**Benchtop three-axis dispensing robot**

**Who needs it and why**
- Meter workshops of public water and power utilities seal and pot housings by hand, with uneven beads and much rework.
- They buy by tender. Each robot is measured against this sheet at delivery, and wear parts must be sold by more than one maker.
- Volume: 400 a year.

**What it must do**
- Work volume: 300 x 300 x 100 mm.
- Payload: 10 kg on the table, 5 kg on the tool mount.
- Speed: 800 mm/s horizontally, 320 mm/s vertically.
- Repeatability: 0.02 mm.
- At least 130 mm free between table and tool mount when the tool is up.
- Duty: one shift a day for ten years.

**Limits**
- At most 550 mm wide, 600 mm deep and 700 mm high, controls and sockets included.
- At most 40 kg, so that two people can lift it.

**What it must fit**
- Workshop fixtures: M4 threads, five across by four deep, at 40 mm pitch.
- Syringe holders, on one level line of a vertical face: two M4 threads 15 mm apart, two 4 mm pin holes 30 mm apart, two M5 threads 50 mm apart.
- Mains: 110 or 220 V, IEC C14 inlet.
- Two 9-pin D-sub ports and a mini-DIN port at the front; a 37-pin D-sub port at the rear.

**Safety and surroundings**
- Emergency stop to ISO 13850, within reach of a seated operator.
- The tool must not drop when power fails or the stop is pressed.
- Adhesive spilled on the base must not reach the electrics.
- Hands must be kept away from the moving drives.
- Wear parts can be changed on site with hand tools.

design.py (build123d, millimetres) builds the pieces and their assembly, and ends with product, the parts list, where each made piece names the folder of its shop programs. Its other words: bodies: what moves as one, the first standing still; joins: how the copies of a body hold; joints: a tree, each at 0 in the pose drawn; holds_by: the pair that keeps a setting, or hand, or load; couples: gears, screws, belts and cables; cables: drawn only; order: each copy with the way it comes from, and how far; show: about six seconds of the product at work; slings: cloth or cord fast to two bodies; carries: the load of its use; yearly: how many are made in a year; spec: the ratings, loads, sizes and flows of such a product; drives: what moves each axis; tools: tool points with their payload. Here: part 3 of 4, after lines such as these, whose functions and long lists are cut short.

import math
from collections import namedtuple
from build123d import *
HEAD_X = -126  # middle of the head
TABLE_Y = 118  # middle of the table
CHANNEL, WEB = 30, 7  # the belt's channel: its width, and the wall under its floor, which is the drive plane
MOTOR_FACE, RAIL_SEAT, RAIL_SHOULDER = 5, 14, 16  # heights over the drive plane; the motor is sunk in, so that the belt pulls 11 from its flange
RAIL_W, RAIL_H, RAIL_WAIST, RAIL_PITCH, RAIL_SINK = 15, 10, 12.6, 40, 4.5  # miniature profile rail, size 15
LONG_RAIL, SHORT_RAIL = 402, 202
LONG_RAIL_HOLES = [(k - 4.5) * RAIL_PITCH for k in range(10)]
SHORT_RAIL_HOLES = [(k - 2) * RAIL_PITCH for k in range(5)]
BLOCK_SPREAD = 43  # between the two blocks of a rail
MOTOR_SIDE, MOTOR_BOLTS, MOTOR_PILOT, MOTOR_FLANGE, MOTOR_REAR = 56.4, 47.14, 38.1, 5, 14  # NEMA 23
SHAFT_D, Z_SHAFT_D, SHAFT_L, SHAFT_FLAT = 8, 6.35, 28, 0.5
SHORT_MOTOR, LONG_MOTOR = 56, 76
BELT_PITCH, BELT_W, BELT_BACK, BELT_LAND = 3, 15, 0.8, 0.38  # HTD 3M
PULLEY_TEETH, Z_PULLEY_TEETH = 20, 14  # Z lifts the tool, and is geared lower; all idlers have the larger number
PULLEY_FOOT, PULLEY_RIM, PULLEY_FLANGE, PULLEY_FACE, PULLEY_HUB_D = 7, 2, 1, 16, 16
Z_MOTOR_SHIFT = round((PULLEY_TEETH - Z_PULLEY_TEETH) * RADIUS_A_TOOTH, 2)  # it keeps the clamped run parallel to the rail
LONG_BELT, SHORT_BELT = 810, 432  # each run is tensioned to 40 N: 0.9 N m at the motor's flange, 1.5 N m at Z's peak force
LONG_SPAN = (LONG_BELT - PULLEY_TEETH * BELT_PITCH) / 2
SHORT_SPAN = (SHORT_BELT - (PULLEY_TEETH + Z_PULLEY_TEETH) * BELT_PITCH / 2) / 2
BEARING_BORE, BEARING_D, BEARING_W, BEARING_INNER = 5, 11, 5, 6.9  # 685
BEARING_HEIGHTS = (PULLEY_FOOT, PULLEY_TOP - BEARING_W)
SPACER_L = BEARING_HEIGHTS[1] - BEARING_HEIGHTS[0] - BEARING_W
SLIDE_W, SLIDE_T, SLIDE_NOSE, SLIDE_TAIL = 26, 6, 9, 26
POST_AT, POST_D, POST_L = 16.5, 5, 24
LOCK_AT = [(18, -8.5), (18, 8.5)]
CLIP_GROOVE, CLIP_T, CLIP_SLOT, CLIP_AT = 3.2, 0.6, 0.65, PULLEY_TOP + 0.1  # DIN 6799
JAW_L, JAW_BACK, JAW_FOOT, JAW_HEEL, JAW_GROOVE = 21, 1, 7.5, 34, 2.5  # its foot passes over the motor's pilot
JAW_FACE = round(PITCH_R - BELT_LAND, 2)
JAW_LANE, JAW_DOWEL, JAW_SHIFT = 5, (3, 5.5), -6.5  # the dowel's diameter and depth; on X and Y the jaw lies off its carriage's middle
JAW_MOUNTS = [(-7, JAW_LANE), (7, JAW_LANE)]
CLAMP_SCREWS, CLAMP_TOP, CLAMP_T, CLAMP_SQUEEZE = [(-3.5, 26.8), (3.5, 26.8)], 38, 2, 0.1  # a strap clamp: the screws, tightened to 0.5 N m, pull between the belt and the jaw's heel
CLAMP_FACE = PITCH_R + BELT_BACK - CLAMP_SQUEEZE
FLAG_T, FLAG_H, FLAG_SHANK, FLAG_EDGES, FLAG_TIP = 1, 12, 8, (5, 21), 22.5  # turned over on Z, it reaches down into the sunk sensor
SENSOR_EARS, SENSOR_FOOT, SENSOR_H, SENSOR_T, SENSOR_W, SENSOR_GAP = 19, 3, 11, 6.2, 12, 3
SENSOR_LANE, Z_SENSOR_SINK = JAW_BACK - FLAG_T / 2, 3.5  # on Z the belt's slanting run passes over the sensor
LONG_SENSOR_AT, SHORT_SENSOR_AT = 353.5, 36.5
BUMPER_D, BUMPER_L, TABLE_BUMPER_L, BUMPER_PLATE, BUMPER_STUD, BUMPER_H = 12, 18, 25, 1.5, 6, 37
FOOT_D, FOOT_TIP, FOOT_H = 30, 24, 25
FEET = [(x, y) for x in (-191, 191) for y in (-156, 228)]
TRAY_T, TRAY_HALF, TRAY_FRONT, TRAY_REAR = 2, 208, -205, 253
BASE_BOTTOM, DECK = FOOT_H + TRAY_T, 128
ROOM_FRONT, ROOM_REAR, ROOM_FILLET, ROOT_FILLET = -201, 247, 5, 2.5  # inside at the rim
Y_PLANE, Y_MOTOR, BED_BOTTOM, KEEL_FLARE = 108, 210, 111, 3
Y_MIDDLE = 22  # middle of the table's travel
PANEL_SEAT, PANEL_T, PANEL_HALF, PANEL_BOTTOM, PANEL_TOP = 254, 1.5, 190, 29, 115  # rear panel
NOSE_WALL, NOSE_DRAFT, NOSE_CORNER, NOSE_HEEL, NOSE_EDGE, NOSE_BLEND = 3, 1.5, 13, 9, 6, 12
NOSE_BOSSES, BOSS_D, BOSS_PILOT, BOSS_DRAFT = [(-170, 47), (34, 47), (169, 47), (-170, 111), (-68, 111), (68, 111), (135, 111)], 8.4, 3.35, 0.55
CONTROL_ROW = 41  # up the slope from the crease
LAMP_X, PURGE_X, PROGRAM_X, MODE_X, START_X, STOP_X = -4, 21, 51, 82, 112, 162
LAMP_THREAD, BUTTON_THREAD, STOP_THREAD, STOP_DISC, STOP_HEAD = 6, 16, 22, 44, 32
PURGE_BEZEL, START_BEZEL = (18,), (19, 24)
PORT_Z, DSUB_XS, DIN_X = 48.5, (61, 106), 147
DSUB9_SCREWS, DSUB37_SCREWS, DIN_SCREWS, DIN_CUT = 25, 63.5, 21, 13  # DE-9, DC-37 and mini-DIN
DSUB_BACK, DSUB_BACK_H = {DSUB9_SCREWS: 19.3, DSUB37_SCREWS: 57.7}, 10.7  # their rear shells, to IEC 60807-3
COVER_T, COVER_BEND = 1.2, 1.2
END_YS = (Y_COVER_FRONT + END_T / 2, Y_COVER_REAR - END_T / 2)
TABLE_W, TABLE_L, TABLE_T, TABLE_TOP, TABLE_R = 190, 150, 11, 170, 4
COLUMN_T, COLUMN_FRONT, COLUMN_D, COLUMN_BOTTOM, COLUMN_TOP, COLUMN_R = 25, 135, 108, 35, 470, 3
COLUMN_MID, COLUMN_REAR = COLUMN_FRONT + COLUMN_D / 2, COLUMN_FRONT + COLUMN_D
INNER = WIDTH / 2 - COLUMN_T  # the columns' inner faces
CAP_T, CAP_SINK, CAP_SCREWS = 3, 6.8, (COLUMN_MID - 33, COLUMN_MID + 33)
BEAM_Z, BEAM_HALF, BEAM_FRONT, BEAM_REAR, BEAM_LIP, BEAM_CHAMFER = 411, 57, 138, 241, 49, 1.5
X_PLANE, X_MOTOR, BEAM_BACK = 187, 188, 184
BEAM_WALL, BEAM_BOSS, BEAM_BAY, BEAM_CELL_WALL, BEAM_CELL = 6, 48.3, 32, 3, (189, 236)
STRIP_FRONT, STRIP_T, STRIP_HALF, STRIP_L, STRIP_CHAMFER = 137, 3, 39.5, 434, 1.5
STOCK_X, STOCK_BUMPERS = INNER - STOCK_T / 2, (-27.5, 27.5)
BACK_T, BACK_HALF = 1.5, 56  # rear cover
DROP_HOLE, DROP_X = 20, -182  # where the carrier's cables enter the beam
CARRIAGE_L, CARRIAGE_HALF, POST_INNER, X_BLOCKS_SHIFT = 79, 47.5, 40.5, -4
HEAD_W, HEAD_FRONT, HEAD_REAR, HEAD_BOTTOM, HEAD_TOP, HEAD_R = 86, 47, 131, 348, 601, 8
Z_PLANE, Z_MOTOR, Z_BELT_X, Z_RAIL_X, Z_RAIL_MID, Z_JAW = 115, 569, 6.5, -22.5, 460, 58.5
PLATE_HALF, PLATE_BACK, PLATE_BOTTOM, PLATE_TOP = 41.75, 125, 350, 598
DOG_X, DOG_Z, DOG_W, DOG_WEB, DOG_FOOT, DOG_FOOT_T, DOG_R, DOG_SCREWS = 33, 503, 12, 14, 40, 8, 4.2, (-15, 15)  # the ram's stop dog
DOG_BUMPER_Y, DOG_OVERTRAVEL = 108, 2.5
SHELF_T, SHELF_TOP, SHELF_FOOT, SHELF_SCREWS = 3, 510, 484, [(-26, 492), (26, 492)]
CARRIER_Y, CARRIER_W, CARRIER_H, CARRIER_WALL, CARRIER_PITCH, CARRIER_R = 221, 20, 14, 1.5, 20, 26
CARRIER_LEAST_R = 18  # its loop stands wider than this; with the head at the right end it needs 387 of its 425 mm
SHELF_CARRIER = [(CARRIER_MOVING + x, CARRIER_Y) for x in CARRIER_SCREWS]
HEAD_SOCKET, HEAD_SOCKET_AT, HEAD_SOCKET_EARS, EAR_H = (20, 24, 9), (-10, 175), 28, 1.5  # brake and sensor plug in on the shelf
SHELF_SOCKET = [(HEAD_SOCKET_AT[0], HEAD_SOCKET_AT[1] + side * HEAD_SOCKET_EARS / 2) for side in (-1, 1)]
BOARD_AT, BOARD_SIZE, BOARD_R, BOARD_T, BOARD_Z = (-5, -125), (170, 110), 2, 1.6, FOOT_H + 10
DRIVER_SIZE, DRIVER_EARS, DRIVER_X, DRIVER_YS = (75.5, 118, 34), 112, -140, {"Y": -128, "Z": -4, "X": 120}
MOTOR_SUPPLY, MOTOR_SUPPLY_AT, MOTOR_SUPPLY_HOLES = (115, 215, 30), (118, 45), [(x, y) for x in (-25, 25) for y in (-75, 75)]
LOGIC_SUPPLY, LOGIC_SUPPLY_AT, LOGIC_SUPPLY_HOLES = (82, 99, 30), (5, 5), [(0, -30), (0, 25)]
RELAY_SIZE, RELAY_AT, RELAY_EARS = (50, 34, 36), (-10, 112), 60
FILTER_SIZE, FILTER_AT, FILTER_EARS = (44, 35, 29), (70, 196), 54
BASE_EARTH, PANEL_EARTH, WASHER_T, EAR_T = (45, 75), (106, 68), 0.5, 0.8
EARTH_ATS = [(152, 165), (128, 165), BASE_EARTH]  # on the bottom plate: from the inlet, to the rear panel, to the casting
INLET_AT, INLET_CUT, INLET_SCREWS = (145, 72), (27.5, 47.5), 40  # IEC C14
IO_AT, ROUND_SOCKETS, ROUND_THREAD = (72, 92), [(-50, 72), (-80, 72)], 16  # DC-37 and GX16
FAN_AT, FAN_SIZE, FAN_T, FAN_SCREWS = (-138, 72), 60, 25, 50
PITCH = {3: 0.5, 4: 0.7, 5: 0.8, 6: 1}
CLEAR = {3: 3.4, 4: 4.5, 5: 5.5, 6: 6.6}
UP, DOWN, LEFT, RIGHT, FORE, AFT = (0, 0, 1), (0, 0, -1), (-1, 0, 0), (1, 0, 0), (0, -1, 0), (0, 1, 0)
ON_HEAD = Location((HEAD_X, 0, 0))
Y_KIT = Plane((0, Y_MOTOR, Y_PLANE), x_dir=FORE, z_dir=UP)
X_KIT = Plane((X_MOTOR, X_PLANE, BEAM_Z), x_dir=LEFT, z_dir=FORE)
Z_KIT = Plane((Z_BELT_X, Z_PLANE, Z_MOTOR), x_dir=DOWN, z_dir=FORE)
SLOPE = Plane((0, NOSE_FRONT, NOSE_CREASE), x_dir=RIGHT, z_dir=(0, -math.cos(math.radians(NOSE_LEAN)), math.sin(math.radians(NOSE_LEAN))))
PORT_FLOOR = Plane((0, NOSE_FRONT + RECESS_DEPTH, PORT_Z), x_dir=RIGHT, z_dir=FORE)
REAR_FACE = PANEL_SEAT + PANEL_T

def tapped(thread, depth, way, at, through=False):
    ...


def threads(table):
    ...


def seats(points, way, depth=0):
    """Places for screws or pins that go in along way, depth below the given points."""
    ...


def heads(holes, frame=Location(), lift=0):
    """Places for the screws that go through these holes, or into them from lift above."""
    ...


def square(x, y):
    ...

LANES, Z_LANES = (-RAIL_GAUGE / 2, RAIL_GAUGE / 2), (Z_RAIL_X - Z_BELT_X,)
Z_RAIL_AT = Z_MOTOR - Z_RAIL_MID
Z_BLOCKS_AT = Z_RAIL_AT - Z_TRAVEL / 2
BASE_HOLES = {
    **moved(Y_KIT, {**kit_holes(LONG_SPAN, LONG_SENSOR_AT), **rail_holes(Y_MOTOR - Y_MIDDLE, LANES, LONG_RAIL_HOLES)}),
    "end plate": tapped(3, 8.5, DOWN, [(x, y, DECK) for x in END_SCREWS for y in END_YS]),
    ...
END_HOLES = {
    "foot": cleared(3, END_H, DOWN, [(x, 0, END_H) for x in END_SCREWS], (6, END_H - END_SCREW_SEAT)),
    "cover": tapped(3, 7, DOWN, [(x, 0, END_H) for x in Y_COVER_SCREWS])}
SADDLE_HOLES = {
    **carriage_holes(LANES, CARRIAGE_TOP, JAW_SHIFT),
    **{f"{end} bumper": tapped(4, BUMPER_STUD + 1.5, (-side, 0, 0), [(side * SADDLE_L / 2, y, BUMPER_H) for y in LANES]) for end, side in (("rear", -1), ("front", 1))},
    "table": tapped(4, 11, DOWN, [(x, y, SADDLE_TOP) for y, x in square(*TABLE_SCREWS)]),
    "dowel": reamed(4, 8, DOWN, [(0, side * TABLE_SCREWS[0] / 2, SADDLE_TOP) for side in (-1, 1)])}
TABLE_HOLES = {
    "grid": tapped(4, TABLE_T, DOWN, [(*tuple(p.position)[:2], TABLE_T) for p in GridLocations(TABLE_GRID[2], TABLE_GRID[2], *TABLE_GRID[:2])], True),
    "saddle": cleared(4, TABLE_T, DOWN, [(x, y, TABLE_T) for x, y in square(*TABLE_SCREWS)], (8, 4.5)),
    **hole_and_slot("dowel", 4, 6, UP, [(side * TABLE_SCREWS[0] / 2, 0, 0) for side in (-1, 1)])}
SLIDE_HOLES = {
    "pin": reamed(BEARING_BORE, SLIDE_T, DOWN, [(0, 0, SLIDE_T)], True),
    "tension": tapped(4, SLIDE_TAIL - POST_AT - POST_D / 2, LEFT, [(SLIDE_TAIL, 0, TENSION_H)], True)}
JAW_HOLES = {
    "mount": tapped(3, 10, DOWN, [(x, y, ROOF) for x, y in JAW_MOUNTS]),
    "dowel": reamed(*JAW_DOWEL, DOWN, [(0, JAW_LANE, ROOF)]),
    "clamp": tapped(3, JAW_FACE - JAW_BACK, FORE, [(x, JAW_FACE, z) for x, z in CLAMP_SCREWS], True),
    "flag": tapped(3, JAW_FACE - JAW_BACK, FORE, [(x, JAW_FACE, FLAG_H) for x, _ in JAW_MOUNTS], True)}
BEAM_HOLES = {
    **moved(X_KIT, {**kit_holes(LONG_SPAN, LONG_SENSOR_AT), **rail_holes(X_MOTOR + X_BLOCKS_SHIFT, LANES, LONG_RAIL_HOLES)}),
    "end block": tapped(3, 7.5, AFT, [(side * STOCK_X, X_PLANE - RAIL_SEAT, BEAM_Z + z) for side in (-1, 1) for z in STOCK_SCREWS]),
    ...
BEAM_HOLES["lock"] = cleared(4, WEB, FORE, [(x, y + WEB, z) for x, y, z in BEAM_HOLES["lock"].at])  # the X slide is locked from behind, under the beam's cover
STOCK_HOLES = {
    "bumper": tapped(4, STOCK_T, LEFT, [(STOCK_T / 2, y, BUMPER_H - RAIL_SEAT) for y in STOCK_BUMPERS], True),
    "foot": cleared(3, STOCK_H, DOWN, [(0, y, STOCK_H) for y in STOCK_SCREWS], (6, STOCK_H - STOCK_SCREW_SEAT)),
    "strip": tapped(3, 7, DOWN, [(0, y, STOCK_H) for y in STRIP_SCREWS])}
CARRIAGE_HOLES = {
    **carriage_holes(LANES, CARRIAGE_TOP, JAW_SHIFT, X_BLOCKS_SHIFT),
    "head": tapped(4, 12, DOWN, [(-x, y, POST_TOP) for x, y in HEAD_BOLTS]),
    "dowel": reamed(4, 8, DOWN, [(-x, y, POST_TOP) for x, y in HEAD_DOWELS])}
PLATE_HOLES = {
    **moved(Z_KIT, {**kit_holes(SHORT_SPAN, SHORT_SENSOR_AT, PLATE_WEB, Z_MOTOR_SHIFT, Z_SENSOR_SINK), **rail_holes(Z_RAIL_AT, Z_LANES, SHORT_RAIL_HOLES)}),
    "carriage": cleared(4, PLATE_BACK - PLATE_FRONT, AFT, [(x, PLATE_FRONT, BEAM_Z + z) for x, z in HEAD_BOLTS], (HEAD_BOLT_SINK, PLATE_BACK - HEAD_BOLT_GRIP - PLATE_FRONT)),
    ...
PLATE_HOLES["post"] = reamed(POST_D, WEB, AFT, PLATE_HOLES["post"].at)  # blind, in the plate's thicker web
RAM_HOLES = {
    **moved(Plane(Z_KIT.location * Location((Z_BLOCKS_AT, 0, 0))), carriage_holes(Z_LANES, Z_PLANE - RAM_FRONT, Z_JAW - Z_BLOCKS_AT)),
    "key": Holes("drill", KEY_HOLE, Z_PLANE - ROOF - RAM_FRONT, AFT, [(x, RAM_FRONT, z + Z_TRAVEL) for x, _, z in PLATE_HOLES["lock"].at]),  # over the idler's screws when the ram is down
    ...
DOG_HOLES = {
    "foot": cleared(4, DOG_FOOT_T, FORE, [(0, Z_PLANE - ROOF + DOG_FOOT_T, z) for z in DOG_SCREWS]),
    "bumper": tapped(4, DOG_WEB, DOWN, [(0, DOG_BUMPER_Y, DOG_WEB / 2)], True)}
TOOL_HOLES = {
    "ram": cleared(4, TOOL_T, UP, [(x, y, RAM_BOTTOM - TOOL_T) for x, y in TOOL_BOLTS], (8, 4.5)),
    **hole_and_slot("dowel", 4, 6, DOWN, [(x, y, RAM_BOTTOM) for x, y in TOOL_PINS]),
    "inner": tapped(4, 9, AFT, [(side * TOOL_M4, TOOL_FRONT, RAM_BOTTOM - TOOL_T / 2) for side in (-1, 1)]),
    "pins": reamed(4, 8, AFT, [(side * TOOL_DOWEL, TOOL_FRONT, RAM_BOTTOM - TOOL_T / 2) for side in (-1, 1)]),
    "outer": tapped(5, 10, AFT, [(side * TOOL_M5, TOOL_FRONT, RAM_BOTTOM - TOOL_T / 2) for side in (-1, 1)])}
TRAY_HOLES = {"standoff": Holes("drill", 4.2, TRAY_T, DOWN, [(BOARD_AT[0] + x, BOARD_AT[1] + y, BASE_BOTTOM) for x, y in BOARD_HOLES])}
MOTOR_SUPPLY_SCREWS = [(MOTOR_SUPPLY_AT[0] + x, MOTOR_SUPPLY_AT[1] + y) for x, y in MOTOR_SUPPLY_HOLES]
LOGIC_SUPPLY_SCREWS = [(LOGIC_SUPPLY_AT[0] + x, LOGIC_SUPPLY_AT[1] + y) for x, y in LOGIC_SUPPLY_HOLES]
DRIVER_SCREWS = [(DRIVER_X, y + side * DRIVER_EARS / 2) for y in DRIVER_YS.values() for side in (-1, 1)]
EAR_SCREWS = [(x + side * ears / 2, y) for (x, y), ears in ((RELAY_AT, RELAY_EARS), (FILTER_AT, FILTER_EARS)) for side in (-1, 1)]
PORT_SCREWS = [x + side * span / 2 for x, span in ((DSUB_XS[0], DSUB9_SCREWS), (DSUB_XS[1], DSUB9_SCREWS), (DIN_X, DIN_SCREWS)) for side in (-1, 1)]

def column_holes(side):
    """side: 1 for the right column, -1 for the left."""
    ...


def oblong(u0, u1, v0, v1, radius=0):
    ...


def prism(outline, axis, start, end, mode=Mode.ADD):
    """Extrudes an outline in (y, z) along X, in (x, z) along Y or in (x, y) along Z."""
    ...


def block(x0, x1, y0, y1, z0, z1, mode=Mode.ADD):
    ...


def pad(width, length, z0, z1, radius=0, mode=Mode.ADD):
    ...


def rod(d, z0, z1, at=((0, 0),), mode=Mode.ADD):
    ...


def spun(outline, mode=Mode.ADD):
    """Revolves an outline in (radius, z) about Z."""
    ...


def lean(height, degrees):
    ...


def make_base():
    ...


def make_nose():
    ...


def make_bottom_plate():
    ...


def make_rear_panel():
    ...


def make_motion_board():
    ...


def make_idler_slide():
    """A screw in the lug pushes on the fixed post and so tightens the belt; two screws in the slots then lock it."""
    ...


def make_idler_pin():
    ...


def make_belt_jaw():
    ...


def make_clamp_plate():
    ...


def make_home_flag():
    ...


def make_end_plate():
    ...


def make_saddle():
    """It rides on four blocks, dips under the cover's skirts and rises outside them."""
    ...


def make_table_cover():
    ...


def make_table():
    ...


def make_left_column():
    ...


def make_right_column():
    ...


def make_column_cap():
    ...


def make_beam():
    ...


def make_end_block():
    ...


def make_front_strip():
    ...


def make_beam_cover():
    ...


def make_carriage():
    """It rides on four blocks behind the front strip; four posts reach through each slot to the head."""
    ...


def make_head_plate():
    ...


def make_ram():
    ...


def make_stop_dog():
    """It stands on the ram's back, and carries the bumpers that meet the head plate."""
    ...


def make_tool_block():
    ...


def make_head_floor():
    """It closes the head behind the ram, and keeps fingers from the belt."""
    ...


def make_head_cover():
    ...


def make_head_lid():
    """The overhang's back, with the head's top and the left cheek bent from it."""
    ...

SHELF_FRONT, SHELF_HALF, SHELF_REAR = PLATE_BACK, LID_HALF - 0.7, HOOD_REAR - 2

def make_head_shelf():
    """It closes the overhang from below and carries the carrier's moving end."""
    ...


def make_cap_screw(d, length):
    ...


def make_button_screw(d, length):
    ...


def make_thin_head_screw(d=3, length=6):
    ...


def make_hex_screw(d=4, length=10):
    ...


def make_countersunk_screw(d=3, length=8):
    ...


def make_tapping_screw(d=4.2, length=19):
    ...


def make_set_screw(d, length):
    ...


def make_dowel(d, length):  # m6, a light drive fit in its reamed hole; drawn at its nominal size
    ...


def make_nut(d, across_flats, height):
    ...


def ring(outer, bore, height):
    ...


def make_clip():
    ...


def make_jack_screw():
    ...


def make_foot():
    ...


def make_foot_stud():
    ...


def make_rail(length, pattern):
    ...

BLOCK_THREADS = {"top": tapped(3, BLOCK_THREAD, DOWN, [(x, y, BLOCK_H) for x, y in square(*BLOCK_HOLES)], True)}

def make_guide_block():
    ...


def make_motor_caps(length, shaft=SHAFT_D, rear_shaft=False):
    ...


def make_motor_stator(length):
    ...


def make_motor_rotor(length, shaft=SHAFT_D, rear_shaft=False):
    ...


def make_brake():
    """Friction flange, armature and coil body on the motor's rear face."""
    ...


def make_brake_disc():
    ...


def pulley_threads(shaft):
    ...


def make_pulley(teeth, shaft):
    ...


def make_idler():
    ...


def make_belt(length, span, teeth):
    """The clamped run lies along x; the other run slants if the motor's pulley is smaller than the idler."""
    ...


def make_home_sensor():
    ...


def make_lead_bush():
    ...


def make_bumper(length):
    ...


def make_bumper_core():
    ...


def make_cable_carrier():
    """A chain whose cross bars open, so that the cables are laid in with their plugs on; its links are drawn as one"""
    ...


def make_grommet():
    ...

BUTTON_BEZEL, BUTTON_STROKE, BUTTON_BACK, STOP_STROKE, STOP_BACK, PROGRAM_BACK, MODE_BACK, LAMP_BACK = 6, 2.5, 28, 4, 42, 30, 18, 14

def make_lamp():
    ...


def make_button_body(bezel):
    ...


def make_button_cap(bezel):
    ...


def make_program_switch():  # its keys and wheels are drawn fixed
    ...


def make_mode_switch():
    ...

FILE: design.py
def make_mode_rocker():  # it rocks between run and teach; drawn fixed
    with BuildPart() as rocker:
        prism([(-7, -2.4), (7, -2.4), (7, 6.5), (0, 4.2, 15), (-7, 3.2)], "X", -5.6, 5.6)
    return rocker.part


def make_stop_body():
    with BuildPart() as body:
        spun([(0, 1.5), (8.1, 1.5), (8.1, 6), (13, 6), (14, 5), (14, 1), (STOP_THREAD / 2, 1), (STOP_THREAD / 2, -14), (10.5, -14), (10.5, -STOP_BACK), (0, -STOP_BACK)])
    return body.part


def make_stop_head():
    with BuildPart() as head:
        spun([(0, 1.5 + STOP_STROKE), (8, 1.5 + STOP_STROKE), (8, 10.5), (STOP_HEAD / 2, 10.5, 1), (STOP_HEAD / 2, 18.5, 3), (7, 21, 20), (0, 21)])
    return head.part


def d_shape(width, height, radius):
    return [(-width / 2, height / 2, radius), (lean(height, 10) - width / 2, -height / 2, radius), (width / 2 - lean(height, 10), -height / 2, radius), (width / 2, height / 2, radius)]


def make_dsub_shell(screws):
    with BuildPart() as shell:
        pad(screws + 5.8, 12.5, 0, 1, 1)
        prism(d_shape(screws - 7.4, 8.4, 2.4), "Z", 1, 6.5)
        pad(DSUB_BACK[screws], DSUB_BACK_H, -5, 0, 2.4)
        prism(d_shape(screws - 8.4, 7.4, 2), "Z", 1, 6.5, Mode.SUBTRACT)
        rod(3.1, 0, 1, [(side * screws / 2, 0) for side in (-1, 1)], Mode.SUBTRACT)
    return shell.part


def make_dsub_insert(screws, pins):
    with BuildPart() as insert:
        prism(d_shape(screws - 8.4, 7.4, 2), "Z", 1, 6.8)
        rod(1.1, 3, 6.8, [((k - (pins - 1) / 2) * 1.385, 1.42 * (-1) ** k) for k in range(pins)], Mode.SUBTRACT)
    return insert.part


def make_din_flange():
    with BuildPart() as flange:
        with BuildSketch():
            SlotOverall(DIN_SCREWS + 7, 7)
            Circle(7.5)
            with GridLocations(DIN_SCREWS, 1, 2, 1):
                Circle(1.6, mode=Mode.SUBTRACT)
            Circle(6.2, mode=Mode.SUBTRACT)
        extrude(amount=1)
    return flange.part


def make_din_socket():
    with BuildPart() as socket:
        rod(12.4, -8, 6)
        spun(oblong(4.2, 4.9, 0, 6), Mode.SUBTRACT)
        rod(0.9, 2, 6, [(2.6 * math.cos(a), 2.6 * math.sin(a)) for a in (k * math.pi / 3 for k in range(6))], Mode.SUBTRACT)
    return socket.part


# ================================================================ bought: electrics
def make_inlet():
    with BuildPart() as inlet:
        with BuildSketch():
            RectangleRounded(31, 51.5, 2)
            SlotOverall(INLET_SCREWS + 10, 12)
            with GridLocations(INLET_SCREWS, 1, 2, 1):
                Circle(CLEAR[3] / 2, mode=Mode.SUBTRACT)
        extrude(amount=3)
        pad(INLET_CUT[0] - 0.3, INLET_CUT[1] - 0.3, -30, 0, 2)
        prism([(-12, -21.5), (12, -21.5), (12, -10), (7.5, -5.5), (-7.5, -5.5), (-12, -10)], "Z", -14, 3, Mode.SUBTRACT)  # IEC C14
        for x, y in ((-7, -15.5), (7, -15.5), (0, -11.5)):
            block(x - 1, x + 1, y - 2, y + 2, -14, -1)
        block(-11, 11, -3, 4, 3, 4)  # fuse drawer
        prism([(-9, 3), (9, 3), (9, 8), (0, 5.5), (-9, 5)], "Y", 8, 20)  # the mains switch's rocker, drawn fixed
    return inlet.part


def make_round_socket():
    with BuildPart() as socket:
        spun([(0, 2), (6.6, 2), (6.6, 10), (ROUND_THREAD / 2, 10), (ROUND_THREAD / 2, -PANEL_T), (9.5, -PANEL_T), (9.5, -4), (7, -4), (7, -10), (0, -10)])
        rod(1.5, 2, 8, square(5.4, 5.4))
    return socket.part


def make_fan():  # its impeller is drawn fixed
    with BuildPart() as fan:
        pad(FAN_SIZE, FAN_SIZE, 0, FAN_T, 4)
        rod(FAN_SIZE - 3, 0, FAN_T, mode=Mode.SUBTRACT)
        rod(4.3, 0, FAN_T, square(FAN_SCREWS, FAN_SCREWS), Mode.SUBTRACT)
        rod(28, 0, FAN_T - 2)
        pad(FAN_SIZE - 1, 3, 0, 3)  # struts
        pad(3, FAN_SIZE - 1, 0, 3)
        with PolarLocations(19.5, 7):
            with Locations(Location((0, 0, 13), (50, 0, 0))):
                Box(14, 17, 1)
    return fan.part


TERMINAL_H, TERMINAL_STEP = 18, 17


def make_supply(size, holes, screw, terminals):
    width, length, height = size
    with BuildPart() as supply:
        block(-width / 2, width / 2, -length / 2, length / 2 - TERMINAL_STEP, 0, height)
        block(-width / 2, width / 2, -length / 2, length / 2, 0, 6)
        block(-terminals * 4.75, terminals * 4.75, length / 2 - 15, length / 2 - 1, 6, TERMINAL_H)
        with Locations((0, -TERMINAL_STEP / 2, height)):
            with GridLocations(width / 2 - 8, 10, 2, (length - 30) // 10):  # vents
                Box(width / 2 - 16, 4, 4, mode=Mode.SUBTRACT)
        rod(screw, 0, 4, holes, Mode.SUBTRACT)
    return supply.part


def make_driver():
    width, length, height = DRIVER_SIZE
    with BuildPart() as driver:
        pad(width, length, 0, 4)
        pad(width, length - 18, 4, height)
        with Locations((0, 0, height)):
            with GridLocations(8, 1, 8, 1):  # fins
                Box(4, length, 12, mode=Mode.SUBTRACT)
        for y0, y1 in ((-48, -20), (0, 48)):  # plug-in terminals: signals and brake; motor and supply
            block(width / 2, width / 2 + 10, y0, y1, 10, 25)
        for side in (-1, 1):  # open slots
            prism(oblong(-CLEAR[4] / 2, CLEAR[4] / 2, side * (DRIVER_EARS - CLEAR[4]) / 2, side * length, 2.2), "Z", 0, 4, Mode.SUBTRACT)
    return driver.part


def make_flanged_box(size, ears):
    """The relay's or the filter's case, with two ears and a row of tabs at each end."""
    with BuildPart() as case:
        pad(*size[:2], 0, size[2], 2)
        pad(ears + 10, 12, 0, 2, 3)
        rod(CLEAR[4], 0, 2, [(side * ears / 2, 0) for side in (-1, 1)], Mode.SUBTRACT)
        with Locations((0, 0, size[2] + 2)):
            with GridLocations(30, 10, 2, 3):
                Box(6.3, 3, 4)
    return case.part


def make_head_socket():
    """A latching socket on two ears, with its plug in."""
    width, length, height = HEAD_SOCKET
    with BuildPart() as socket:
        block(-width / 2, width / 2, -length / 2, length / 6, 0, height)
        block(1 - width / 2, width / 2 - 1, length / 6, length / 2, 1, height - 1)
        block(-2, 2, -length / 6, length / 2, height - 1, height + 1.5)  # the plug's latch
        pad(HEAD_SOCKET_EARS + 7, 7, 0, EAR_H, 3)
        rod(CLEAR[3], 0, EAR_H, [(side * HEAD_SOCKET_EARS / 2, 0) for side in (-1, 1)], Mode.SUBTRACT)
    return socket.part


def make_earth_lug():
    with BuildPart() as lug:
        add(ring(8, 4.3, EAR_T))
        block(-2, 2, 3, 8, 0, EAR_T)
        block(-2.2, 2.2, 7, 15, 0, 4.4)
    return lug.part


# ================================================================ where the copies stand
HERE = Location()
Axle = namedtuple("Axle", "frame teeth shaft span sensor jaw flag holes on")  # one drive kit; "on" places the piece that has its holes
KITS = {
    "Y": Axle(Y_KIT.location, PULLEY_TEETH, SHAFT_D, LONG_SPAN, LONG_SENSOR_AT, Y_MOTOR - TABLE_Y + JAW_SHIFT, 1, BASE_HOLES, HERE),
    "X": Axle(X_KIT.location, PULLEY_TEETH, SHAFT_D, LONG_SPAN, LONG_SENSOR_AT, X_MOTOR - HEAD_X + JAW_SHIFT, 1, BEAM_HOLES, HERE),
    "Z": Axle(ON_HEAD * Z_KIT.location, Z_PULLEY_TEETH, Z_SHAFT_D, SHORT_SPAN, SHORT_SENSOR_AT, Z_JAW, -1, PLATE_HOLES, ON_HEAD)}
GUIDES = {"Y": (LANES, Y_MOTOR - Y_MIDDLE, Y_MOTOR - TABLE_Y), "X": (LANES, X_MOTOR + X_BLOCKS_SHIFT, X_MOTOR - HEAD_X + X_BLOCKS_SHIFT),
          "Z": (Z_LANES, Z_RAIL_AT, Z_BLOCKS_AT)}  # lanes, rail's middle, blocks' middle


def in_kit(axis, x=0, y=0, z=0):
    return KITS[axis].frame * Location((x, y, z))


def on_slope(x, z=0):
    return SLOPE.location * Location((x, CONTROL_ROW, z))


def on_ports(x, z=0):
    return PORT_FLOOR.location * Location((x, 0, z))


def on_rear(at, z=0, dx=0):
    return Plane((at[0] + dx, REAR_FACE + z, at[1]), x_dir=LEFT, z_dir=AFT).location


def on_tray(at, z=0):
    return Location((*at, BASE_BOTTOM + z))


def under_tray(screws):
    return seats([(x, y, FOOT_H) for x, y in screws], UP)


SADDLE_AT, CARRIAGE_AT = in_kit("Y", GUIDES["Y"][2]), in_kit("X", X_MOTOR - HEAD_X)
DOG_AT, SOCKET_AT = ON_HEAD * Location((DOG_X, 0, DOG_Z)), ON_HEAD * Location((*HEAD_SOCKET_AT, SHELF_TOP), 90)

TABLE_AT = Location((0, TABLE_Y, TABLE_TOP - TABLE_T))
END_PLATES = [Location((0, y, DECK)) for y in END_YS]
END_BLOCKS = [in_kit("X", X_MOTOR + side * STOCK_X, 0, RAIL_SEAT) * Location((0, 0, 0), 90 + side * 90) for side in (-1, 1)]
CAPS = [Location((side * (INNER + COLUMN_T / 2), COLUMN_MID, COLUMN_TOP), 90 - side * 90) for side in (-1, 1)]
PULLEY_SEATS = {axis: in_kit(axis, y=Z_MOTOR_SHIFT * (axis == "Z")) for axis in KITS}
MOTOR_SEATS = {axis: place * Location((0, 0, MOTOR_FACE)) for axis, place in PULLEY_SEATS.items()}
SENSORS = {axis: in_kit(axis, kit.sensor, SENSOR_LANE, -Z_SENSOR_SINK * (axis == "Z")) for axis, kit in KITS.items()}
IDLERS = {axis: in_kit(axis, kit.span) for axis, kit in KITS.items()}
IDLER_WHEELS = [IDLERS[axis] * Location((0, 0, 0), (kit.span / BELT_PITCH - 0.5) % 1 * 360 / PULLEY_TEETH) for axis, kit in KITS.items()]  # in mesh with their belts
JAWS = {axis: in_kit(axis, kit.jaw) for axis, kit in KITS.items()}
FLAGS = [JAWS[axis] * (HERE if kit.flag > 0 else Location((0, 0, 2 * FLAG_H), (0, 180, 0))) for axis, kit in KITS.items()]
BEARINGS = [IDLERS[axis] * Location((0, 0, z)) for axis in KITS for z in BEARING_HEIGHTS]
BLOCKS = [in_kit(axis, at + side * BLOCK_SPREAD / 2, y, RAIL_SEAT) for axis, (lanes, _, at) in GUIDES.items() for y in lanes for side in (-1, 1)]
RAILS = [in_kit(axis, middle, y, RAIL_SEAT) for axis, (lanes, middle, _) in GUIDES.items() for y in lanes]
TABLE_BUMPERS = [place for end in ("rear", "front") for place in heads(SADDLE_HOLES[f"{end} bumper"], SADDLE_AT)]
BUMPERS = [place for at in END_BLOCKS for place in heads(STOCK_HOLES["bumper"], at)] + [DOG_AT * seats([(0, DOG_BUMPER_Y, side * DOG_WEB / 2)], (0, 0, -side))[0] for side in (1, -1)]
BRAKE_AT = MOTOR_SEATS["Z"] * Location((0, 0, -SHORT_MOTOR))
CARRIAGES = {"Y": (SADDLE_HOLES, SADDLE_AT), "X": (CARRIAGE_HOLES, CARRIAGE_AT), "Z": (RAM_HOLES, ON_HEAD)}
FLIP, QUARTER_TURN = Location((0, 0, 0), (180, 0, 0)), Location((0, 0, 0), 90)
GROMMETS = [Location((DROP_X, CARRIER_Y, BEAM_Z + BEAM_HALF)), Location((DROP_X, CARRIER_Y, BEAM_Z + BEAM_BAY)) * FLIP]
EARTH_POINTS = [on_tray(at) for at in EARTH_ATS] + [on_rear(PANEL_EARTH, -PANEL_T) * FLIP, Location((*BASE_EARTH, BED_BOTTOM), (0, 180, 0))]

# Small parts by their job: (piece, places). Copies of a piece are numbered in this order.
# The M3 and M5 cap screws are of class 12.9; the columns' M6 are tightened to 7 N m. Set screws, the fan's nuts and all screws of the three axes get medium threadlocker.
FIXINGS = {}
for axis, kit in KITS.items():
    pulley, behind, no_key = pulley_threads(kit.shaft), axis == "X", axis == "Y"  # Y's tensioner is turned with a spanner from above, with the table's cover off
    hub_wall, tensioner = (PULLEY_HUB_D - kit.shaft) / 2, 10 if no_key else 8
    FIXINGS |= {
        f"{axis} rail": ("Cap screw M3x12", heads(kit.holes["rail"], kit.on, RAIL_H - RAIL_SINK)),
        f"{axis} block": ("Cap screw M3x10", heads(CARRIAGES[axis][0]["block"], CARRIAGES[axis][1])),
        f"{axis} jaw": ("Cap screw M3x12", heads(CARRIAGES[axis][0]["jaw"], CARRIAGES[axis][1])),
        f"{axis} jaw dowel": ("Dowel 3x10", heads(JAW_HOLES["dowel"], JAWS[axis], -JAW_DOWEL[1])),
        f"{axis} motor": ("Cap screw M4x12", [MOTOR_SEATS[axis] * place for place in seats([(x, y, -MOTOR_FLANGE) for x, y in square(MOTOR_BOLTS, MOTOR_BOLTS)], UP)]),
        f"{axis} pulley": ("Set screw M4x4", [PULLEY_SEATS[axis] * place for place in heads(pulley["flat"], lift=4 - hub_wall - SHAFT_FLAT) + heads(pulley["round"], lift=4 - hub_wall)]),
        f"{axis} lock": ("Cap screw M4x20" if behind else "Cap screw M4x12", heads(kit.holes["lock"], kit.on, 0 if behind else SLIDE_T)),
        f"{axis} lock nuts": ("Nut M4", [IDLERS[axis] * Location((*at, SLIDE_T)) for at in LOCK_AT if behind]),  # the lug keeps them from turning
        f"{axis} post": ("Dowel 5x24", heads(kit.holes["post"], kit.on, -WEB)),
        # A jack screw: its tip bears on the post, and Y's head stays 1.5 to 4.5 clear of the lug.
        f"{axis} tension": (f"{'Hex' if no_key else 'Set'} screw M4x{tensioner}", heads(SLIDE_HOLES["tension"], IDLERS[axis], tensioner - SLIDE_HOLES["tension"].depth)),
        f"{axis} sensor": ("Button screw M3x6", heads(kit.holes["sensor"], kit.on, SENSOR_FOOT)),
        f"{axis} clamp": ("Button screw M3x10", heads(JAW_HOLES["clamp"], JAWS[axis], CLAMP_FACE + CLAMP_T - JAW_FACE)),
        f"{axis} flag": ("Button screw M3x6", [JAWS[axis] * place for place in seats([(x, JAW_BACK - FLAG_T, FLAG_H) for x, _ in JAW_MOUNTS], AFT)])}
for name, side in (("left", -1), ("right", 1)):
    FIXINGS |= {
        f"{name} foot bolts": ("Cap screw M6x30", heads(column_holes(side)["foot"])),
        f"{name} beam bolts": ("Cap screw M5x30", heads(column_holes(side)["beam"])),
        f"{name} foot dowels": ("Dowel 6x16", heads(BASE_HOLES[f"{name} dowels"], lift=-9)),
        f"{name} beam dowels": ("Dowel 4x12", heads(BEAM_HOLES[f"{name} dowels"], lift=-8)),
        f"{name} cap": ("Countersunk screw M3x8", heads(column_holes(side)["cap"], lift=CAP_T)),
        f"{name} head cover": ("Button screw M3x5", heads(PLATE_HOLES[f"{name} cover"], ON_HEAD, HEAD_W / 2 - PLATE_HALF))}
FIXINGS |= {
    "end plate": ("Cap screw M3x16", [place for at in END_PLATES for place in heads(END_HOLES["foot"], at)]),
    "table cover": ("Thin head screw M3x6", [place for at in END_PLATES for place in heads(END_HOLES["cover"], at, COVER_T)]),  # the table passes 1.2 over their heads
    "table": ("Cap screw M4x16", heads(TABLE_HOLES["saddle"], TABLE_AT)),
    "table dowels": ("Dowel 4x12", heads(SADDLE_HOLES["dowel"], SADDLE_AT, -8)),
    "end block": ("Cap screw M3x20", [place for at in END_BLOCKS for place in heads(STOCK_HOLES["foot"], at)]),
    "strip": ("Button screw M3x8", [place for at in END_BLOCKS for place in heads(STOCK_HOLES["strip"], at, STRIP_T)]),
    "beam cover": ("Button screw M3x6", heads(BEAM_HOLES["back"], lift=BACK_T)),
    "head": ("Cap screw M4x16", heads(PLATE_HOLES["carriage"], ON_HEAD)),
    "dog": ("Cap screw M4x16", heads(DOG_HOLES["foot"], DOG_AT)),
    "head dowels": ("Dowel 4x12", heads(CARRIAGE_HOLES["dowel"], CARRIAGE_AT, -8)),
    "tool": ("Cap screw M4x16", heads(TOOL_HOLES["ram"], ON_HEAD)),
    "tool dowels": ("Dowel 4x12", heads(RAM_HOLES["dowel"], ON_HEAD, -8)),
    "shelf": ("Button screw M4x10", [ON_HEAD * place for place in seats([(x, SHELF_FRONT + SHELF_T, z) for x, z in SHELF_SCREWS], FORE)]),
    "head socket": ("Button screw M3x8", [ON_HEAD * Location((*at, SHELF_TOP + EAR_H)) for at in SHELF_SOCKET]),
    "head socket nuts": ("Nut M3", [ON_HEAD * Location((*at, SHELF_TOP - SHELF_T)) * FLIP for at in SHELF_SOCKET]),
    "carrier on beam": ("Button screw M3x5", heads(BEAM_HOLES["carrier"], lift=CARRIER_WALL)),
    "carrier on head": ("Button screw M3x8", [ON_HEAD * Location((*at, SHELF_TOP + CARRIER_WALL)) for at in SHELF_CARRIER]),
    "carrier nuts": ("Nut M3", [ON_HEAD * Location((*at, SHELF_TOP - SHELF_T)) * FLIP for at in SHELF_CARRIER]),
    "nose": ("Tapping screw 4.2x19", seats([(x, ROOM_FRONT + lean(z + 3 - BASE_BOTTOM, 1), z) for x, z in NOSE_BOSSES], FORE)),
    "front ports": ("Jack screw", [on_ports(x, 1) for x in PORT_SCREWS[:4]]),
    "keyboard port": ("Button screw M3x8", [on_ports(x, 1) for x in PORT_SCREWS[4:]]),
    "port nuts": ("Nut M3", [on_ports(x, -NOSE_WALL) * FLIP * QUARTER_TURN for x in PORT_SCREWS]),
    "button nuts": ("Nut M16x1", [on_slope(x, -NOSE_WALL) * FLIP for x in (PURGE_X, START_X)]),
    "rear panel": ("Button screw M4x8", heads(BASE_HOLES["panel"], lift=PANEL_T)),
    "io": ("Jack screw", [on_rear(IO_AT, 1, side * DSUB37_SCREWS / 2) for side in (-1, 1)]),
    "inlet": ("Button screw M3x8", [on_rear(INLET_AT, 3, side * INLET_SCREWS / 2) for side in (-1, 1)]),
    "rear nuts": ("Nut M3", [on_rear(at, -PANEL_T, side * span / 2) * FLIP * QUARTER_TURN for at, span in ((IO_AT, DSUB37_SCREWS), (INLET_AT, INLET_SCREWS)) for side in (-1, 1)]),
    "socket nuts": ("Nut M16x1", [on_rear(at) for at in ROUND_SOCKETS]),
    "fan": ("Button screw M4x30", [on_rear((FAN_AT[0] + x, FAN_AT[1] + z)) for x, z in square(FAN_SCREWS, FAN_SCREWS)]),
    "fan nuts": ("Nut M4", [on_rear((FAN_AT[0] + x, FAN_AT[1] + z), -PANEL_T - FAN_T) * FLIP for x, z in square(FAN_SCREWS, FAN_SCREWS)]),
    "bottom plate": ("Button screw M4x10", heads(BASE_HOLES["tray"], lift=TRAY_T)),
    "motor supply": ("Button screw M4x5", under_tray(MOTOR_SUPPLY_SCREWS)),  # the supplies allow 3 mm of screw
    "logic supply": ("Button screw M3x5", under_tray(LOGIC_SUPPLY_SCREWS)),
    "drivers": ("Button screw M4x10", under_tray(DRIVER_SCREWS)),
    "ears and earths": ("Button screw M4x8", under_tray(EAR_SCREWS + EARTH_ATS)),
    "tray nuts": ("Nut M4", [on_tray(at, z) for screws, z in ((DRIVER_SCREWS, 4), (EAR_SCREWS, 2), (EARTH_ATS, WASHER_T + EAR_T)) for at in screws]),
    "panel earth": ("Button screw M4x8", [on_rear(PANEL_EARTH)]),
    "earth nut": ("Nut M4", [EARTH_POINTS[3] * Location((0, 0, WASHER_T + EAR_T))]),
    "base earth": ("Button screw M4x8", heads(BASE_HOLES["earth"], lift=WASHER_T + EAR_T)),
    "head floor": ("Button screw M3x6", heads(PLATE_HOLES["floor"], ON_HEAD, COVER_T)),
    "standoffs": ("Standoff", heads(TRAY_HOLES["standoff"], lift=-TRAY_T)),
    "board": ("Button screw M3x6", heads(TRAY_HOLES["standoff"], lift=BOARD_Z + BOARD_T - BASE_BOTTOM))}


def placed(piece, shape):
    return [place * shape for name, places in FIXINGS.values() if name == piece for place in places]


def fixings(*jobs):
    """The names of the copies that do these jobs."""
    names, counts = {}, {}
    for job, (piece, places) in FIXINGS.items():
        first = counts.get(piece, 0)
        names[job], counts[piece] = [f"{piece}-{first + k + 1}" for k in range(len(places))], first + len(places)
    return [name for job in jobs for name in names[job]]


def numbered(piece, *numbers):
    return [f"{piece}-{n}" for n in numbers]


def each(places, shape):
    return [place * shape for place in places]


if __name__ == "__main__":
    assembly = Compound(children=[
        HERE * make_base(),  # Base-1
        HERE * make_nose(),  # Nose-1
        HERE * make_bottom_plate(),  # Bottom plate-1
        HERE * make_rear_panel(),  # Rear panel-1
        Location((*BOARD_AT, BOARD_Z)) * make_motion_board(),  # Motion board-1
        *each(END_PLATES, make_end_plate()),  # End plate
        SADDLE_AT * make_saddle(),  # Saddle-1
        HERE * make_table_cover(),  # Table cover-1
        TABLE_AT * make_table(),  # Table-1
        HERE * make_left_column(),  # Left column-1
        HERE * make_right_column(),  # Right column-1
        *each(CAPS, make_column_cap()),  # Column cap
        HERE * make_beam(),  # Beam-1
        *each(END_BLOCKS, make_end_block()),  # End block
        HERE * make_front_strip(),  # Front strip-1
        HERE * make_beam_cover(),  # Beam cover-1
        CARRIAGE_AT * make_carriage(),  # Carriage-1
        ON_HEAD * make_head_plate(),  # Head plate-1
        ON_HEAD * make_ram(),  # Ram-1
        DOG_AT * make_stop_dog(),  # Stop dog-1
        ON_HEAD * make_tool_block(),  # Tool block-1
        ON_HEAD * make_head_cover(),  # Head cover-1
        ON_HEAD * make_head_lid(),  # Head lid-1
        ON_HEAD * make_head_shelf(),  # Head shelf-1
        ON_HEAD * make_head_floor(),  # Head floor-1
        *each(IDLERS.values(), make_idler_slide()),  # Idler slide
        *each(IDLERS.values(), make_idler_pin()),  # Idler pin
        *each(JAWS.values(), make_belt_jaw()),  # Belt jaw
        *each(JAWS.values(), make_clamp_plate()),  # Clamp plate
        *each(FLAGS, make_home_flag()),  # Home flag
        *each(RAILS[:4], make_rail(LONG_RAIL, LONG_RAIL_HOLES)),  # Long rail
        *each(BLOCKS[:8], make_guide_block()),  # Guide block
        RAILS[4] * make_rail(SHORT_RAIL, SHORT_RAIL_HOLES),  # Short rail-1
        *each(BLOCKS[8:], make_guide_block()),  # Ram block
        MOTOR_SEATS["Y"] * make_motor_caps(LONG_MOTOR),  # Y motor caps-1
        MOTOR_SEATS["Y"] * make_motor_stator(LONG_MOTOR),  # Y motor stator-1
        MOTOR_SEATS["Y"] * make_motor_rotor(LONG_MOTOR),  # Y motor rotor-1
        MOTOR_SEATS["X"] * make_motor_caps(SHORT_MOTOR),  # X motor caps-1
        MOTOR_SEATS["X"] * make_motor_stator(SHORT_MOTOR),  # X motor stator-1
        MOTOR_SEATS["X"] * make_motor_rotor(SHORT_MOTOR),  # X motor rotor-1
        MOTOR_SEATS["Z"] * make_motor_caps(SHORT_MOTOR, Z_SHAFT_D, True),  # Z motor caps-1
        MOTOR_SEATS["Z"] * make_motor_stator(SHORT_MOTOR),  # Z motor stator-1
        MOTOR_SEATS["Z"] * make_motor_rotor(SHORT_MOTOR, Z_SHAFT_D, True),  # Z motor rotor-1
        BRAKE_AT * make_brake(),  # Brake-1
        BRAKE_AT * make_brake_disc(),  # Brake disc-1
        *each([PULLEY_SEATS[axis] for axis in "YX"], make_pulley(PULLEY_TEETH, SHAFT_D)),  # Pulley
        PULLEY_SEATS["Z"] * make_pulley(Z_PULLEY_TEETH, Z_SHAFT_D),  # Small pulley-1
        *each(IDLER_WHEELS, make_idler()),  # Idler
        *each(BEARINGS, ring(BEARING_INNER, BEARING_BORE, BEARING_W)),  # Bearing inner ring
        *each(BEARINGS, ring(BEARING_D, BEARING_INNER + 0.4, BEARING_W)),  # Bearing outer ring
        *each([place * Location((0, 0, PULLEY_FOOT + BEARING_W)) for place in IDLERS.values()], ring(BEARING_INNER, BEARING_BORE + 0.1, SPACER_L)),  # Bearing spacer
        *each([place * Location((0, 0, CLIP_AT)) for place in IDLERS.values()], make_clip()),  # Clip
        *each([in_kit("Y"), in_kit("X")], make_belt(LONG_BELT, LONG_SPAN, PULLEY_TEETH)),  # Long belt
        in_kit("Z") * make_belt(SHORT_BELT, SHORT_SPAN, Z_PULLEY_TEETH),  # Short belt-1
        *each(SENSORS.values(), make_home_sensor()),  # Home sensor
        *each([SENSORS[axis] for axis in "YX"], make_lead_bush()),  # Lead bush
        *each(BUMPERS, make_bumper(BUMPER_L)),  # Bumper
        *each(BUMPERS, make_bumper_core()),  # Bumper core
        *each(TABLE_BUMPERS, make_bumper(TABLE_BUMPER_L)),  # Table bumper
        *each(TABLE_BUMPERS, make_bumper_core()),  # Table bumper core
        SOCKET_AT * make_head_socket(),  # Head socket-1
        HERE * make_cable_carrier(),  # Cable carrier-1
        *each(GROMMETS, make_grommet()),  # Grommet
        *each([Location((x, y, FOOT_H)) for x, y in FEET], make_foot()),  # Foot
        *each([Location((x, y, FOOT_H)) for x, y in FEET], make_foot_stud()),  # Foot stud
        on_slope(LAMP_X) * make_lamp(),  # Power lamp-1
        on_slope(LAMP_X, -NOSE_WALL) * FLIP * make_nut(LAMP_THREAD, 8, 2),  # Lamp nut-1
        on_slope(PURGE_X) * make_button_body(PURGE_BEZEL),  # Purge switch-1
        on_slope(PURGE_X) * make_button_cap(PURGE_BEZEL),  # Purge button-1
        on_slope(PROGRAM_X) * make_program_switch(),  # Program switch-1
        on_slope(MODE_X) * make_mode_switch(),  # Mode switch-1
        on_slope(MODE_X) * make_mode_rocker(),  # Mode rocker-1
        on_slope(START_X) * make_button_body(START_BEZEL),  # Start switch-1
        on_slope(START_X) * make_button_cap(START_BEZEL),  # Start button-1
        on_slope(STOP_X) * ring(STOP_DISC, STOP_THREAD + 0.3, 1),  # Stop disc-1
        on_slope(STOP_X) * make_stop_body(),  # Stop switch-1
        on_slope(STOP_X) * make_stop_head(),  # Stop button-1
        on_slope(STOP_X, -NOSE_WALL) * FLIP * make_nut(STOP_THREAD, 26, 5),  # Stop nut-1
        *each([on_ports(x) for x in DSUB_XS], make_dsub_shell(DSUB9_SCREWS)),  # Port shell
        *each([on_ports(x) for x in DSUB_XS], make_dsub_insert(DSUB9_SCREWS, 9)),  # Port insert
        on_ports(DIN_X) * make_din_flange(),  # Keyboard flange-1
        on_ports(DIN_X) * make_din_socket(),  # Keyboard socket-1
        on_rear(IO_AT) * make_dsub_shell(DSUB37_SCREWS),  # IO shell-1
        on_rear(IO_AT) * make_dsub_insert(DSUB37_SCREWS, 37),  # IO insert-1
        on_rear(INLET_AT) * make_inlet(),  # Mains inlet-1
        *each([on_rear(at) for at in ROUND_SOCKETS], make_round_socket()),  # Round socket
        on_rear(FAN_AT, -PANEL_T) * FLIP * make_fan(),  # Fan-1
        on_tray(MOTOR_SUPPLY_AT) * make_supply(MOTOR_SUPPLY, MOTOR_SUPPLY_HOLES, 4, 9),  # Motor supply-1
        on_tray(LOGIC_SUPPLY_AT) * make_supply(LOGIC_SUPPLY, LOGIC_SUPPLY_HOLES, 3, 5),  # Logic supply-1
        *each([on_tray((DRIVER_X, y)) for y in DRIVER_YS.values()], make_driver()),  # Stepper driver
        on_tray(RELAY_AT) * make_flanged_box(RELAY_SIZE, RELAY_EARS),  # Stop relay-1
        on_tray(FILTER_AT) * make_flanged_box(FILTER_SIZE, FILTER_EARS),  # Mains filter-1
        *each(EARTH_POINTS, ring(8, 4.3, WASHER_T)),  # Toothed washer
        *each([place * Location((0, 0, WASHER_T)) for place in EARTH_POINTS], make_earth_lug()),  # Earth lug
        *placed("Cap screw M3x10", make_cap_screw(3, 10)),  # Cap screw M3x10
        *placed("Cap screw M3x12", make_cap_screw(3, 12)),  # Cap screw M3x12
        *placed("Cap screw M3x16", make_cap_screw(3, 16)),  # Cap screw M3x16
        *placed("Cap screw M3x20", make_cap_screw(3, 20)),  # Cap screw M3x20
        *placed("Cap screw M4x12", make_cap_screw(4, 12)),  # Cap screw M4x12
        *placed("Cap screw M4x16", make_cap_screw(4, 16)),  # Cap screw M4x16
        *placed("Cap screw M4x20", make_cap_screw(4, 20)),  # Cap screw M4x20
        *placed("Cap screw M5x30", make_cap_screw(5, 30)),  # Cap screw M5x30
        *placed("Cap screw M6x30", make_cap_screw(6, 30)),  # Cap screw M6x30
        *placed("Button screw M3x5", make_button_screw(3, 5)),  # Button screw M3x5
        *placed("Button screw M3x6", make_button_screw(3, 6)),  # Button screw M3x6
        *placed("Button screw M3x8", make_button_screw(3, 8)),  # Button screw M3x8
        *placed("Button screw M3x10", make_button_screw(3, 10)),  # Button screw M3x10
        *placed("Button screw M4x5", make_button_screw(4, 5)),  # Button screw M4x5
        *placed("Button screw M4x8", make_button_screw(4, 8)),  # Button screw M4x8
        *placed("Button screw M4x10", make_button_screw(4, 10)),  # Button screw M4x10
        *placed("Button screw M4x30", make_button_screw(4, 30)),  # Button screw M4x30
        *placed("Thin head screw M3x6", make_thin_head_screw()),  # Thin head screw M3x6
        *placed("Hex screw M4x10", make_hex_screw()),  # Hex screw M4x10
        *placed("Countersunk screw M3x8", make_countersunk_screw()),  # Countersunk screw M3x8
        *placed("Tapping screw 4.2x19", make_tapping_screw()),  # Tapping screw 4.2x19
        *placed("Set screw M4x4", make_set_screw(4, 4)),  # Set screw M4x4
        *placed("Set screw M4x8", make_set_screw(4, 8)),  # Set screw M4x8
        *placed("Dowel 3x10", make_dowel(3, 10)),  # Dowel 3x10
        *placed("Dowel 4x12", make_dowel(4, 12)),  # Dowel 4x12
        *placed("Dowel 5x24", make_dowel(POST_D, POST_L)),  # Dowel 5x24
        *placed("Dowel 6x16", make_dowel(6, 16)),  # Dowel 6x16
        *placed("Jack screw", make_jack_screw()),  # Jack screw
        *placed("Nut M3", make_nut(3, 5.5, 2.4)),  # Nut M3
        *placed("Nut M4", make_nut(4, 7, 3.2)),  # Nut M4
        *placed("Nut M16x1", make_nut(16, 19, 3)),  # Nut M16x1
        *placed("Standoff", ring(4.2, 3, BOARD_Z - FOOT_H)),  # Standoff
    ])


# ================================================================ pieces
def made(material, finish, holes=None):
    return {"material": material, "finish": finish, **({"threads": threads(holes)} if holes else {})}


def bought(name, material, finish, grams, **more):
    return {"bought": name, "material": material, "finish": finish, "grams": grams, **more}


def thread(male, d, pitch, z0, z1):
    return [{"male": male, "d": d, "pitch": pitch, "from": [0, 0, z0], "to": [0, 0, z1]}]


def motor(axis, name, grams):
    return {f"{axis} motor caps": bought(name, "die-cast aluminium", "aluminium", 110), f"{axis} motor stator": bought(name, "laminated steel", "black paint", round(0.65 * (grams - 110))),
            f"{axis} motor rotor": bought(name, "steel", "ground steel", round(0.35 * (grams - 110)))}


def supply_threads(holes, screw):
    return threads({"base": tapped(screw, 4, UP, [(x, y, 0) for x, y in holes])})


WHITE, SILVER, BLACK = "#f3f3f1 paint", "anodised aluminium", "black plastic"
CAST, MILLED, EXTRUDED, ALUMINIUM_SHEET = "aluminium A356", "aluminium 6061-T6", "aluminium 6063-T6", "aluminium 5052-H32"
SHEET, STRONG_SHEET, STRONG_MILLED, MOULDED = "steel DC01", "structural steel S355", "aluminium 7075-T6", "ABS V0"
TURNED = "alloy steel 42CrMo4"  # bright bar, quenched and tempered as sold
SPRING_SHEET = "stainless spring steel 301"  # hard rolled as sold

MADE = {
    "Base": made(CAST, WHITE, BASE_HOLES), "Nose": made(MOULDED, "#f3f3f1 plastic"),
    "Bottom plate": made(ALUMINIUM_SHEET, "aluminium"), "Rear panel": made(SHEET, WHITE), "Motion board": made("FR4", "green"),
    "End plate": made(MILLED, WHITE, END_HOLES), "Saddle": made(MILLED, SILVER, SADDLE_HOLES), "Table cover": made(SHEET, WHITE), "Table": made(MILLED, SILVER, TABLE_HOLES),
    "Left column": made(EXTRUDED, SILVER, column_holes(-1)), "Right column": made(EXTRUDED, SILVER, column_holes(1)), "Column cap": made(ALUMINIUM_SHEET, SILVER),
    "Beam": made(EXTRUDED, SILVER, BEAM_HOLES), "End block": made(MILLED, "black anodised aluminium", STOCK_HOLES), "Front strip": made(EXTRUDED, SILVER), "Beam cover": made(ALUMINIUM_SHEET, SILVER),
    "Carriage": made(MILLED, "black anodised aluminium", CARRIAGE_HOLES), "Head plate": made(MILLED, "black anodised aluminium", PLATE_HOLES), "Ram": made(EXTRUDED, SILVER, RAM_HOLES),
    "Tool block": made(MILLED, SILVER, TOOL_HOLES), "Head cover": made(SHEET, WHITE), "Head lid": made(SHEET, WHITE), "Head shelf": made(STRONG_SHEET, WHITE),
    "Stop dog": made(STRONG_MILLED, SILVER, DOG_HOLES), "Head floor": made(SHEET, WHITE), "Idler slide": made(STRONG_MILLED, SILVER, SLIDE_HOLES), "Idler pin": made(TURNED, "blackened steel"), "Belt jaw": made(MILLED, SILVER, JAW_HOLES),
    "Clamp plate": made(SPRING_SHEET, "stainless steel"), "Home flag": made(SHEET, "blackened steel")}
LONG_GUIDE, SHORT_GUIDE = [f"profile rail and carriage miniature 15, two carriages, {length} long, 4.61 kN" for length in (LONG_RAIL, SHORT_RAIL)]
Z_MOTOR_NAME = "two-phase stepper motor NEMA 23, 56 x 56, D shaft 6.35 x 28, 1.2 N m, 2.8 A, with spring-applied holding brake 1.5 N m, 24 V 9 W"
PURGE, START = [f"push button 16 mm, {shape}, momentary, 24 V 3 A" for shape in ("round, amber", "oblong, green")]
MODE, STOP = "rocker switch 18 x 22, snap-in, red, 24 V 6 A", "emergency stop button 22 mm, 32 mm head, twist release, 2 NC, 6 A"
BUMPER, TABLE_BUMPER = [f"stop buffer {BUMPER_D} x {length}, polyurethane {shore} Shore A bonded to a steel plate with stud M4 x {BUMPER_STUD}" for length, shore in ((BUMPER_L, 80), (TABLE_BUMPER_L, 90))]
FOOT, PORT, IO, DIN = "rubber foot with stud 30 x 25, M6 x 18, 35 kg", "D-sub panel socket DE-9", "D-sub panel socket DC-37", "mini-DIN panel socket, 6 pins"
BOUGHT = {
    "Long rail": bought(LONG_GUIDE, "bearing steel", "ground steel", 426), "Guide block": bought(LONG_GUIDE, "bearing steel", "ground steel", 59, threads=threads(BLOCK_THREADS)),
    "Short rail": bought(SHORT_GUIDE, "bearing steel", "ground steel", 214), "Ram block": bought(SHORT_GUIDE, "bearing steel", "ground steel", 59, threads=threads(BLOCK_THREADS)),
    **motor("Y", "two-phase stepper motor NEMA 23, 56 x 76, D shaft 8 x 28, 1.9 N m, 2.8 A", 1050), **motor("X", "two-phase stepper motor NEMA 23, 56 x 56, D shaft 8 x 28, 1.2 N m, 2.8 A", 700), **motor("Z", Z_MOTOR_NAME, 710),
    "Brake": bought(Z_MOTOR_NAME, "mild steel S235", "zinc steel", 330), "Brake disc": bought(Z_MOTOR_NAME, "steel hub, disc with linings", "black", 25),
    "Pulley": bought("timing pulley HTD 3M, 20 teeth, 15 mm belt, bore 8, two flanges", "aluminium 6061", "aluminium", 13, threads=threads(pulley_threads(SHAFT_D))),
    "Small pulley": bought("timing pulley HTD 3M, 14 teeth, 15 mm belt, bore 6.35, two flanges", "aluminium 6061", "aluminium", 8, threads=threads(pulley_threads(Z_SHAFT_D))),
    "Idler": bought("timing idler pulley HTD 3M, 20 teeth, 15 mm belt, two flanges, bored for two 685 bearings", "aluminium 6061", "aluminium", 8),
    "Bearing inner ring": {"bought": "BEARING 685"}, "Bearing outer ring": {"bought": "BEARING 685"}, "Clip": {"bought": "DIN6799 3.2"},
    "Bearing spacer": bought("inner ring spacer for 685 bearings, 5.1 x 6.9 x 8", "stainless steel", "stainless steel", 1),
    "Long belt": bought(f"timing belt HTD 3M, 15 wide, endless, {LONG_BELT} long", "rubber", "black rubber", 30, flexible=True),
    "Short belt": bought(f"timing belt HTD 3M, 15 wide, endless, {SHORT_BELT} long", "rubber", "black rubber", 16, flexible=True),
    "Home sensor": bought("slotted optical sensor, 3 mm gap, NPN, 5 to 24 V", "PC", BLACK, 3),
    "Lead bush": bought("slit rubber cable grommet, push-in, for a 12 mm hole and a 3 mm lead", "rubber", "black rubber", 1, flexible=True),
    "Bumper": bought(BUMPER, "TPU", "black rubber", 2.2), "Bumper core": bought(BUMPER, "steel", "zinc steel", 1.9, threads=thread(True, 4, PITCH[4], -BUMPER_STUD, 0)),
    "Table bumper": bought(TABLE_BUMPER, "TPU", "black rubber", 3.1), "Table bumper core": bought(TABLE_BUMPER, "steel", "zinc steel", 1.9, threads=thread(True, 4, PITCH[4], -BUMPER_STUD, 0)),
    "Cable carrier": bought(f"cable carrier 11 x 17 inside, bend radius {CARRIER_LEAST_R}, cross bars that open, pivoting end links with strain relief", "PA6", BLACK, 40, flexible=True),
    "Head socket": bought("keyed wire-to-wire connector, 6 pins, 3 A, latching, flange mount", "PA6", BLACK, 5),
    "Thin head screw M3x6": bought("ultra-low head socket screw M3 x 6, head 6 x 0.8", "stainless steel", "stainless steel", 0.4, threads=thread(True, 3, PITCH[3], -6, 0)),
    "Grommet": bought("nylon snap bushing for a 20 mm hole, 3 mm panel", "PA6", BLACK, 1, flexible=True),
    "Foot": bought(FOOT, "rubber", "black rubber", 16), "Foot stud": bought(FOOT, "zinc steel", "zinc steel", 12, threads=thread(True, 6, 1, 0, 18)),
    "Power lamp": bought("panel indicator lamp 6 mm, LED, 24 V DC", "brass", "dark grey", 3, threads=thread(True, LAMP_THREAD, 0.5, -LAMP_BACK, 0)),
    "Lamp nut": bought("panel nut M6 x 0.5", "brass", "nickel", 0.5, threads=thread(False, LAMP_THREAD, 0.5, 0, 2)),
    "Purge switch": bought(PURGE, "PA6", BLACK, 8, threads=thread(True, BUTTON_THREAD, 1, -12, 0)), "Purge button": bought(PURGE, "PC", "#e09a14 plastic", 1),
    "Start switch": bought(START, "PA6", BLACK, 9, threads=thread(True, BUTTON_THREAD, 1, -12, 0)), "Start button": bought(START, "PC", "#28322f plastic", 2),
    "Program switch": bought("pushwheel code switch, two digits, BCD, snap-in, 24 V 0.1 A", "PA6", BLACK, 12),
